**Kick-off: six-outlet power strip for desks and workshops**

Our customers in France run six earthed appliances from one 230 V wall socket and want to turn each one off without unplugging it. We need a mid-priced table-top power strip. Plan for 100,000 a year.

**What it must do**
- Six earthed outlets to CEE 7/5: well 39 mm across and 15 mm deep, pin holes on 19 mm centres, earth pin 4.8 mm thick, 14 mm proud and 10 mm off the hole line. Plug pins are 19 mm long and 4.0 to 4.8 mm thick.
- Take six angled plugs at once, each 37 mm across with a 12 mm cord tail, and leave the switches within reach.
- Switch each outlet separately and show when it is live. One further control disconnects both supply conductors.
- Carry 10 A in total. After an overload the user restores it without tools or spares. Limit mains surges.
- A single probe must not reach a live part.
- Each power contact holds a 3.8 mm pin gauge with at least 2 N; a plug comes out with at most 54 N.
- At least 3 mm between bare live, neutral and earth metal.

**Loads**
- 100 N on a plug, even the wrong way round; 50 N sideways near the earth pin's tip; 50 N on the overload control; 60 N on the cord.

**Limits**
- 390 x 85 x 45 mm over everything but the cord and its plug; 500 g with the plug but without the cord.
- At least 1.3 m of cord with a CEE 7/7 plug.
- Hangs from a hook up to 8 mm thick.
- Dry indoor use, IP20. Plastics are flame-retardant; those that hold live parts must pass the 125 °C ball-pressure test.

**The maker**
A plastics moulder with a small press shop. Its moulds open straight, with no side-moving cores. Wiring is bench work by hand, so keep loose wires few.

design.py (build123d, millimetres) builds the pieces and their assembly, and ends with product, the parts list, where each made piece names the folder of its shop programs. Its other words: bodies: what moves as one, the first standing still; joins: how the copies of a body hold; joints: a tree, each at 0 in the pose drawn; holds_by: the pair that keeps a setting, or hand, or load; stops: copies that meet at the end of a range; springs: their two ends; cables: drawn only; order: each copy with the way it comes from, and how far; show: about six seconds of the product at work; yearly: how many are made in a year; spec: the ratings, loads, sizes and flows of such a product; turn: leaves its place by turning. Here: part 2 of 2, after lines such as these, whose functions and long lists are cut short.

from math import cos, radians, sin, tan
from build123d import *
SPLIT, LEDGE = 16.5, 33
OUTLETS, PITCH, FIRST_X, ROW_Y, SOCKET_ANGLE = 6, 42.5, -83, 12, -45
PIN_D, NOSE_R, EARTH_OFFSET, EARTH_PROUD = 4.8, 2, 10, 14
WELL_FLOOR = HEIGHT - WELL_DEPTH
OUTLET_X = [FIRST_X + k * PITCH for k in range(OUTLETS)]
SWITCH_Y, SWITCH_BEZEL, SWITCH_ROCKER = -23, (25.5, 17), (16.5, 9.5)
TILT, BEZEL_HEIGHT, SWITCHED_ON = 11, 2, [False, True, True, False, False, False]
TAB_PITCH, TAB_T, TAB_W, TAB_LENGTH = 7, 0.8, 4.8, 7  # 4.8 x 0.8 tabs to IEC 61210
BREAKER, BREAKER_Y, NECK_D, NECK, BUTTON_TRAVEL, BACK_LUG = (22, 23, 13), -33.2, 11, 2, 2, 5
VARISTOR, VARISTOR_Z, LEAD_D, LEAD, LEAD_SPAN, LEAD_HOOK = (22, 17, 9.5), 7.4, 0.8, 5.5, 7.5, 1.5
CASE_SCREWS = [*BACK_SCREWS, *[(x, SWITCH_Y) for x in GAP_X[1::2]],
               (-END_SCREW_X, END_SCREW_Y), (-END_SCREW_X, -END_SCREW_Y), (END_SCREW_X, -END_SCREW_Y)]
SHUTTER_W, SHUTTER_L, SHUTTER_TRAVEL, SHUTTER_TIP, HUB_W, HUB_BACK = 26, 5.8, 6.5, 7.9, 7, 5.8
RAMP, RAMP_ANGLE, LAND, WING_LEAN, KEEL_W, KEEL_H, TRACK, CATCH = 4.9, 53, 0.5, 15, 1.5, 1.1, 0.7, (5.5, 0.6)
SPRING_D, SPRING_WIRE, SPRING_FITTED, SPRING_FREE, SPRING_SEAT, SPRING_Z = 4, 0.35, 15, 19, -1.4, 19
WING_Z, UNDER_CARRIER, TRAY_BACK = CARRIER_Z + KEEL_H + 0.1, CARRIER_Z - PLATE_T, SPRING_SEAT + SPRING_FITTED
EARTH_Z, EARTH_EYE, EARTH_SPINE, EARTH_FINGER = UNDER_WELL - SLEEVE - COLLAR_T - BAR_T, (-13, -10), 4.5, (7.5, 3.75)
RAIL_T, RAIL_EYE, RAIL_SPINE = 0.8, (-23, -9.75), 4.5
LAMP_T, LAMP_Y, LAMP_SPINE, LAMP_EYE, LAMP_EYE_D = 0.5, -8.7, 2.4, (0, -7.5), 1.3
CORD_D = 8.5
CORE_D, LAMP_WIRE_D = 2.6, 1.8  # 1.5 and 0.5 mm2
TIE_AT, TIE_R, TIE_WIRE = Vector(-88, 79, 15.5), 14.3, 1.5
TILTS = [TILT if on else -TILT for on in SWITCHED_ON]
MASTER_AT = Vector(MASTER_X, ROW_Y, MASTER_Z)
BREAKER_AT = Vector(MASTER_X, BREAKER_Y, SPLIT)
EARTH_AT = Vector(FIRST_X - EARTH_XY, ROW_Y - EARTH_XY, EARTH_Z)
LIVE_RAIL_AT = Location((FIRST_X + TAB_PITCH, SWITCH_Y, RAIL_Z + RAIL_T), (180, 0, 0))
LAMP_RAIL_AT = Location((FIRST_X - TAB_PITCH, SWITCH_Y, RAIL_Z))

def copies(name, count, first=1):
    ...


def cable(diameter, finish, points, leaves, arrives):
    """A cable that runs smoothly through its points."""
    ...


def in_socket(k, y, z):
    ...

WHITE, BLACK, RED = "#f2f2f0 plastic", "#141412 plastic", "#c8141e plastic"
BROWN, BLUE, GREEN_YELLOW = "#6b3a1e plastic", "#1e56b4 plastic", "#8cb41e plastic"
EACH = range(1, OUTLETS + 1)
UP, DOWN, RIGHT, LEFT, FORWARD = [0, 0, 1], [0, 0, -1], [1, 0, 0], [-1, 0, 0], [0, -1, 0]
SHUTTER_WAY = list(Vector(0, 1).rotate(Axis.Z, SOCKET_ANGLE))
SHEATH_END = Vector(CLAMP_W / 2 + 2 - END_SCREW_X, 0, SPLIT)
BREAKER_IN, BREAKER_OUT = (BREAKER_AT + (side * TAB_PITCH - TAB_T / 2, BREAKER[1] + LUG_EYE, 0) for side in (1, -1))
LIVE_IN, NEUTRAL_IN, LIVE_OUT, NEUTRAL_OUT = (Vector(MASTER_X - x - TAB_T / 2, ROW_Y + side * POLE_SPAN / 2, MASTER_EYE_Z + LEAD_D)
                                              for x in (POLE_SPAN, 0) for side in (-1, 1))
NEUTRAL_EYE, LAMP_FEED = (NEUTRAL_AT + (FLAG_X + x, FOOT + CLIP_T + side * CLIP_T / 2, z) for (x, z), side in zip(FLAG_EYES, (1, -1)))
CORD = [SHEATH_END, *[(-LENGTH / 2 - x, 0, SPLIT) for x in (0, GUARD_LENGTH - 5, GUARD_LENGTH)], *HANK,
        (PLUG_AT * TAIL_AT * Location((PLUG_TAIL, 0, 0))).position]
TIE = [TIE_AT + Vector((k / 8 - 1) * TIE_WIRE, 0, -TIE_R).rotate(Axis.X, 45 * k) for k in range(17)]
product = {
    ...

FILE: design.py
    "bodies": {
        "case": ["Top shell-1", "Base-1"],
        "master rocker": ["Master rocker-1"],
        "reset button": ["Reset button-1"],
        **{f"rocker {k}": [f"Outlet rocker-{k}"] for k in EACH},
        **{f"shutter {k}": [f"Shutter-{k}"] for k in EACH},
    },

    "joins": [
        *[[switch, "Top shell-1", "snap"] for switch in ["Master switch-1", *copies("Outlet switch", OUTLETS)]],
        *[[f"Earth pin-{k}", "Earth bar-1", "stake"] for k in EACH],
        *[[strip, f"Outlet switch-{k}", "solder"] for k in EACH for strip in (f"Live contact-{k}", "Switch rail-1", "Lamp rail-1")],  # soft solder
        ["Varistor-1", "Master switch-1", "solder"],  # the cores and links among the cables are hooked and soldered too
    ],
    "joints": [  # the rockers are held by their switches' own over-centre springs, the button by the breaker's latch
        {"name": "master", "type": "hinge", "on": "case", "moves": "master rocker", "at": list(MASTER_AT), "axis": [0, 1, 0],
         "range": [-2 * TILT, 0], "holds_by": ["Master rocker-1", "Master switch-1"]},
        *[{"name": f"switch {k}", "type": "hinge", "on": "case", "moves": f"rocker {k}", "at": [x, SWITCH_Y, LEDGE], "axis": [0, 1, 0],
           "range": [-TILT - tilt, TILT - tilt], "holds_by": [f"Outlet rocker-{k}", f"Outlet switch-{k}"]} for k, x, tilt in zip(EACH, OUTLET_X, TILTS)],
        # Two pins slide a shutter; one probe tips it, and tipped it cannot slide past its catch: the two ranges are not independent
        *[{"name": f"shutter {k}", "type": "turn-slide", "on": "case", "moves": f"shutter {k}", "at": in_socket(k, 0, WING_Z - KEEL_H),
           "axis": SHUTTER_WAY, "range": {"slide": [0, SHUTTER_TRAVEL], "turn": [-SHUTTER_TIP, SHUTTER_TIP]}} for k in EACH],
        {"name": "trip", "type": "slide", "on": "case", "moves": "reset button", "at": list(BREAKER_AT), "axis": [0, -1, 0],
         "range": [0, BUTTON_TRAVEL], "holds_by": ["Reset button-1", "Breaker-1"]},
    ],
    "stops": [{"joint": f"shutter {k}.slide", "at": end, "between": [f"Shutter-{k}", "Carrier-1"]} for k in EACH for end in (0, SHUTTER_TRAVEL)],
    "springs": [{"copy": f"Shutter spring-{k}", "from": [f"shutter {k}", in_socket(k, SPRING_SEAT, SPRING_Z)],
                 "to": ["case", in_socket(k, TRAY_BACK, SPRING_Z)]} for k in EACH],
    "cables": [
        cable(CORD_D, WHITE, CORD, LEFT, LEFT),
        cable(TIE_WIRE, WHITE, TIE, [0, 1, 0], [0, 1, 0]),
        cable(CORE_D, BROWN, [SHEATH_END + (0, -2, -1), (-139, -3.5, 11), (-133, -3, 7), (-127, -3, 10), (-123.5, -4.5, 15.5), BREAKER_IN], RIGHT, RIGHT),
        cable(CORE_D, BLUE, [SHEATH_END + (0, 1.5, -1.5), (-142, 5, 9), (-143, 13, 7), (-141, 17, 11.5), NEUTRAL_IN], RIGHT, RIGHT),
        # The earth core has the most slack, and would part last; green and yellow, drawn in one colour
        cable(CORE_D, GREEN_YELLOW, [SHEATH_END + (0, -0.5, 2), (-139, -2.5, 23), (-132, -2.5, 29), (-116, -2.5, 29), (-112, -3, 21),
                                     (-108, -5, 14), EARTH_AT + EARTH_EYE], RIGHT, UP),
        cable(CORE_D, BROWN, [BREAKER_OUT, (-136.5, -2.5, 15.5), (-139, 3, 13.5), LIVE_IN], LEFT, RIGHT),
        cable(CORE_D, BROWN, [LIVE_OUT, (-129.5, 4, 10), (-124, 0, 5), (-106, -3, 5), (-99.5, -11, 8), (LIVE_RAIL_AT * Location((*RAIL_EYE, RAIL_T))).position], LEFT, UP),
        cable(CORE_D, BLUE, [NEUTRAL_OUT, (-129.5, 20, 11), (-122, 27, 7.5), (-98, 30, 7.5), (-82, 30, 7.5), NEUTRAL_EYE], LEFT, FORWARD),
        cable(LAMP_WIRE_D, BLUE, [LAMP_FEED, (-70, 17, 7.5), (-67, 5, 7), (-68, -20, 7), (-75, -29, 7), (-87, -30.5, 9), (LAMP_RAIL_AT * Location(LAMP_EYE)).position], FORWARD, UP),
    ],
    "order": [
        {"put": ["Top shell-1"]},
        {"put": ["Master switch-1", "Master rocker-1"], "from": UP, "travel": 40},
        *[{"put": [f"Outlet switch-{k}", f"Outlet rocker-{k}"], "from": UP, "travel": 35} for k in EACH],
        {"group": "earth", "steps": [{"put": ["Earth bar-1"]}, {"put": copies("Earth pin", OUTLETS), "from": UP, "travel": 10}]},
        {"put": ["@earth"], "from": DOWN, "travel": 40},
        {"group": "shutters", "steps": [{"put": ["Carrier-1"]}, {"put": copies("Shutter", OUTLETS), "from": UP, "travel": 15},
                                        {"put": copies("Shutter spring", OUTLETS), "from": UP, "travel": 15}]},
        {"put": ["@shutters"], "from": DOWN, "travel": 30},
        {"put": copies("Screw", 2), "from": DOWN, "travel": 30},
        {"put": ["Varistor-1"], "path": [[LEAD_HOOK + TAB_T, 0, 0], [0, 0, -25]]},
        {"put": ["Switch rail-1", "Lamp rail-1"], "from": DOWN, "travel": 25},
        {"put": ["Neutral bar-1", *copies("Live contact", OUTLETS)], "from": DOWN, "travel": 25},
        {"put": ["Breaker-1", "Reset button-1"], "from": DOWN, "travel": 30},
        {"put": ["Cord guard-1"], "from": DOWN, "travel": 30},
        {"put": ["Cord clamp-1"], "from": DOWN, "travel": 25},
        {"put": copies("Screw", 2, first=3), "from": DOWN, "travel": 30},
        {"put": ["Base-1"], "from": DOWN, "travel": 25},
        {"put": copies("Screw", len(CASE_SCREWS), first=5), "from": DOWN, "travel": 30},
        {"put": ["Plug-1", *copies("Plug pin", 2), *copies("Plug earth strip", 2)], "from": UP, "travel": 50},  # it comes with the cord
    ],
    "show": [
        {"move": {"master": -2 * TILT}, "seconds": 0.6},
        {"move": {f"shutter {k}.slide": SHUTTER_TRAVEL for k in EACH}, "seconds": 1},
        *[{"move": {f"switch {k}": 2 * TILT}, "seconds": 0.4} for k, on in zip(EACH, SWITCHED_ON) if not on],
        {"move": {"master": 0}, "seconds": 0.5},
        {"light": True, "seconds": 1.5},
        {"move": {f"shutter {k}.slide": 0 for k in EACH}, "seconds": 0.8},
    ],
    "spec": {"volts": 230, "watts": 2300, "ip": 20,
             "loads": [{"on": "Earth pin-1", "newtons": 100, "way": DOWN},  # a plug pushed in the wrong way round
                       {"on": "Earth pin-6", "newtons": 50, "way": RIGHT, "at": in_socket(OUTLETS, -EARTH_OFFSET, WELL_FLOOR + EARTH_PROUD - NOSE_R)},
                       {"on": "Cord clamp-1", "newtons": 60, "way": LEFT},  # the pull on the cord
                       {"on": "Breaker-1", "newtons": 50, "way": [0, 1, 0]},  # a thumb on the reset button
                       {"on": "Top shell-1", "newtons": 100, "way": DOWN, "at": [OUTLET_X[2], ROW_Y, WELL_FLOOR]}]},
}
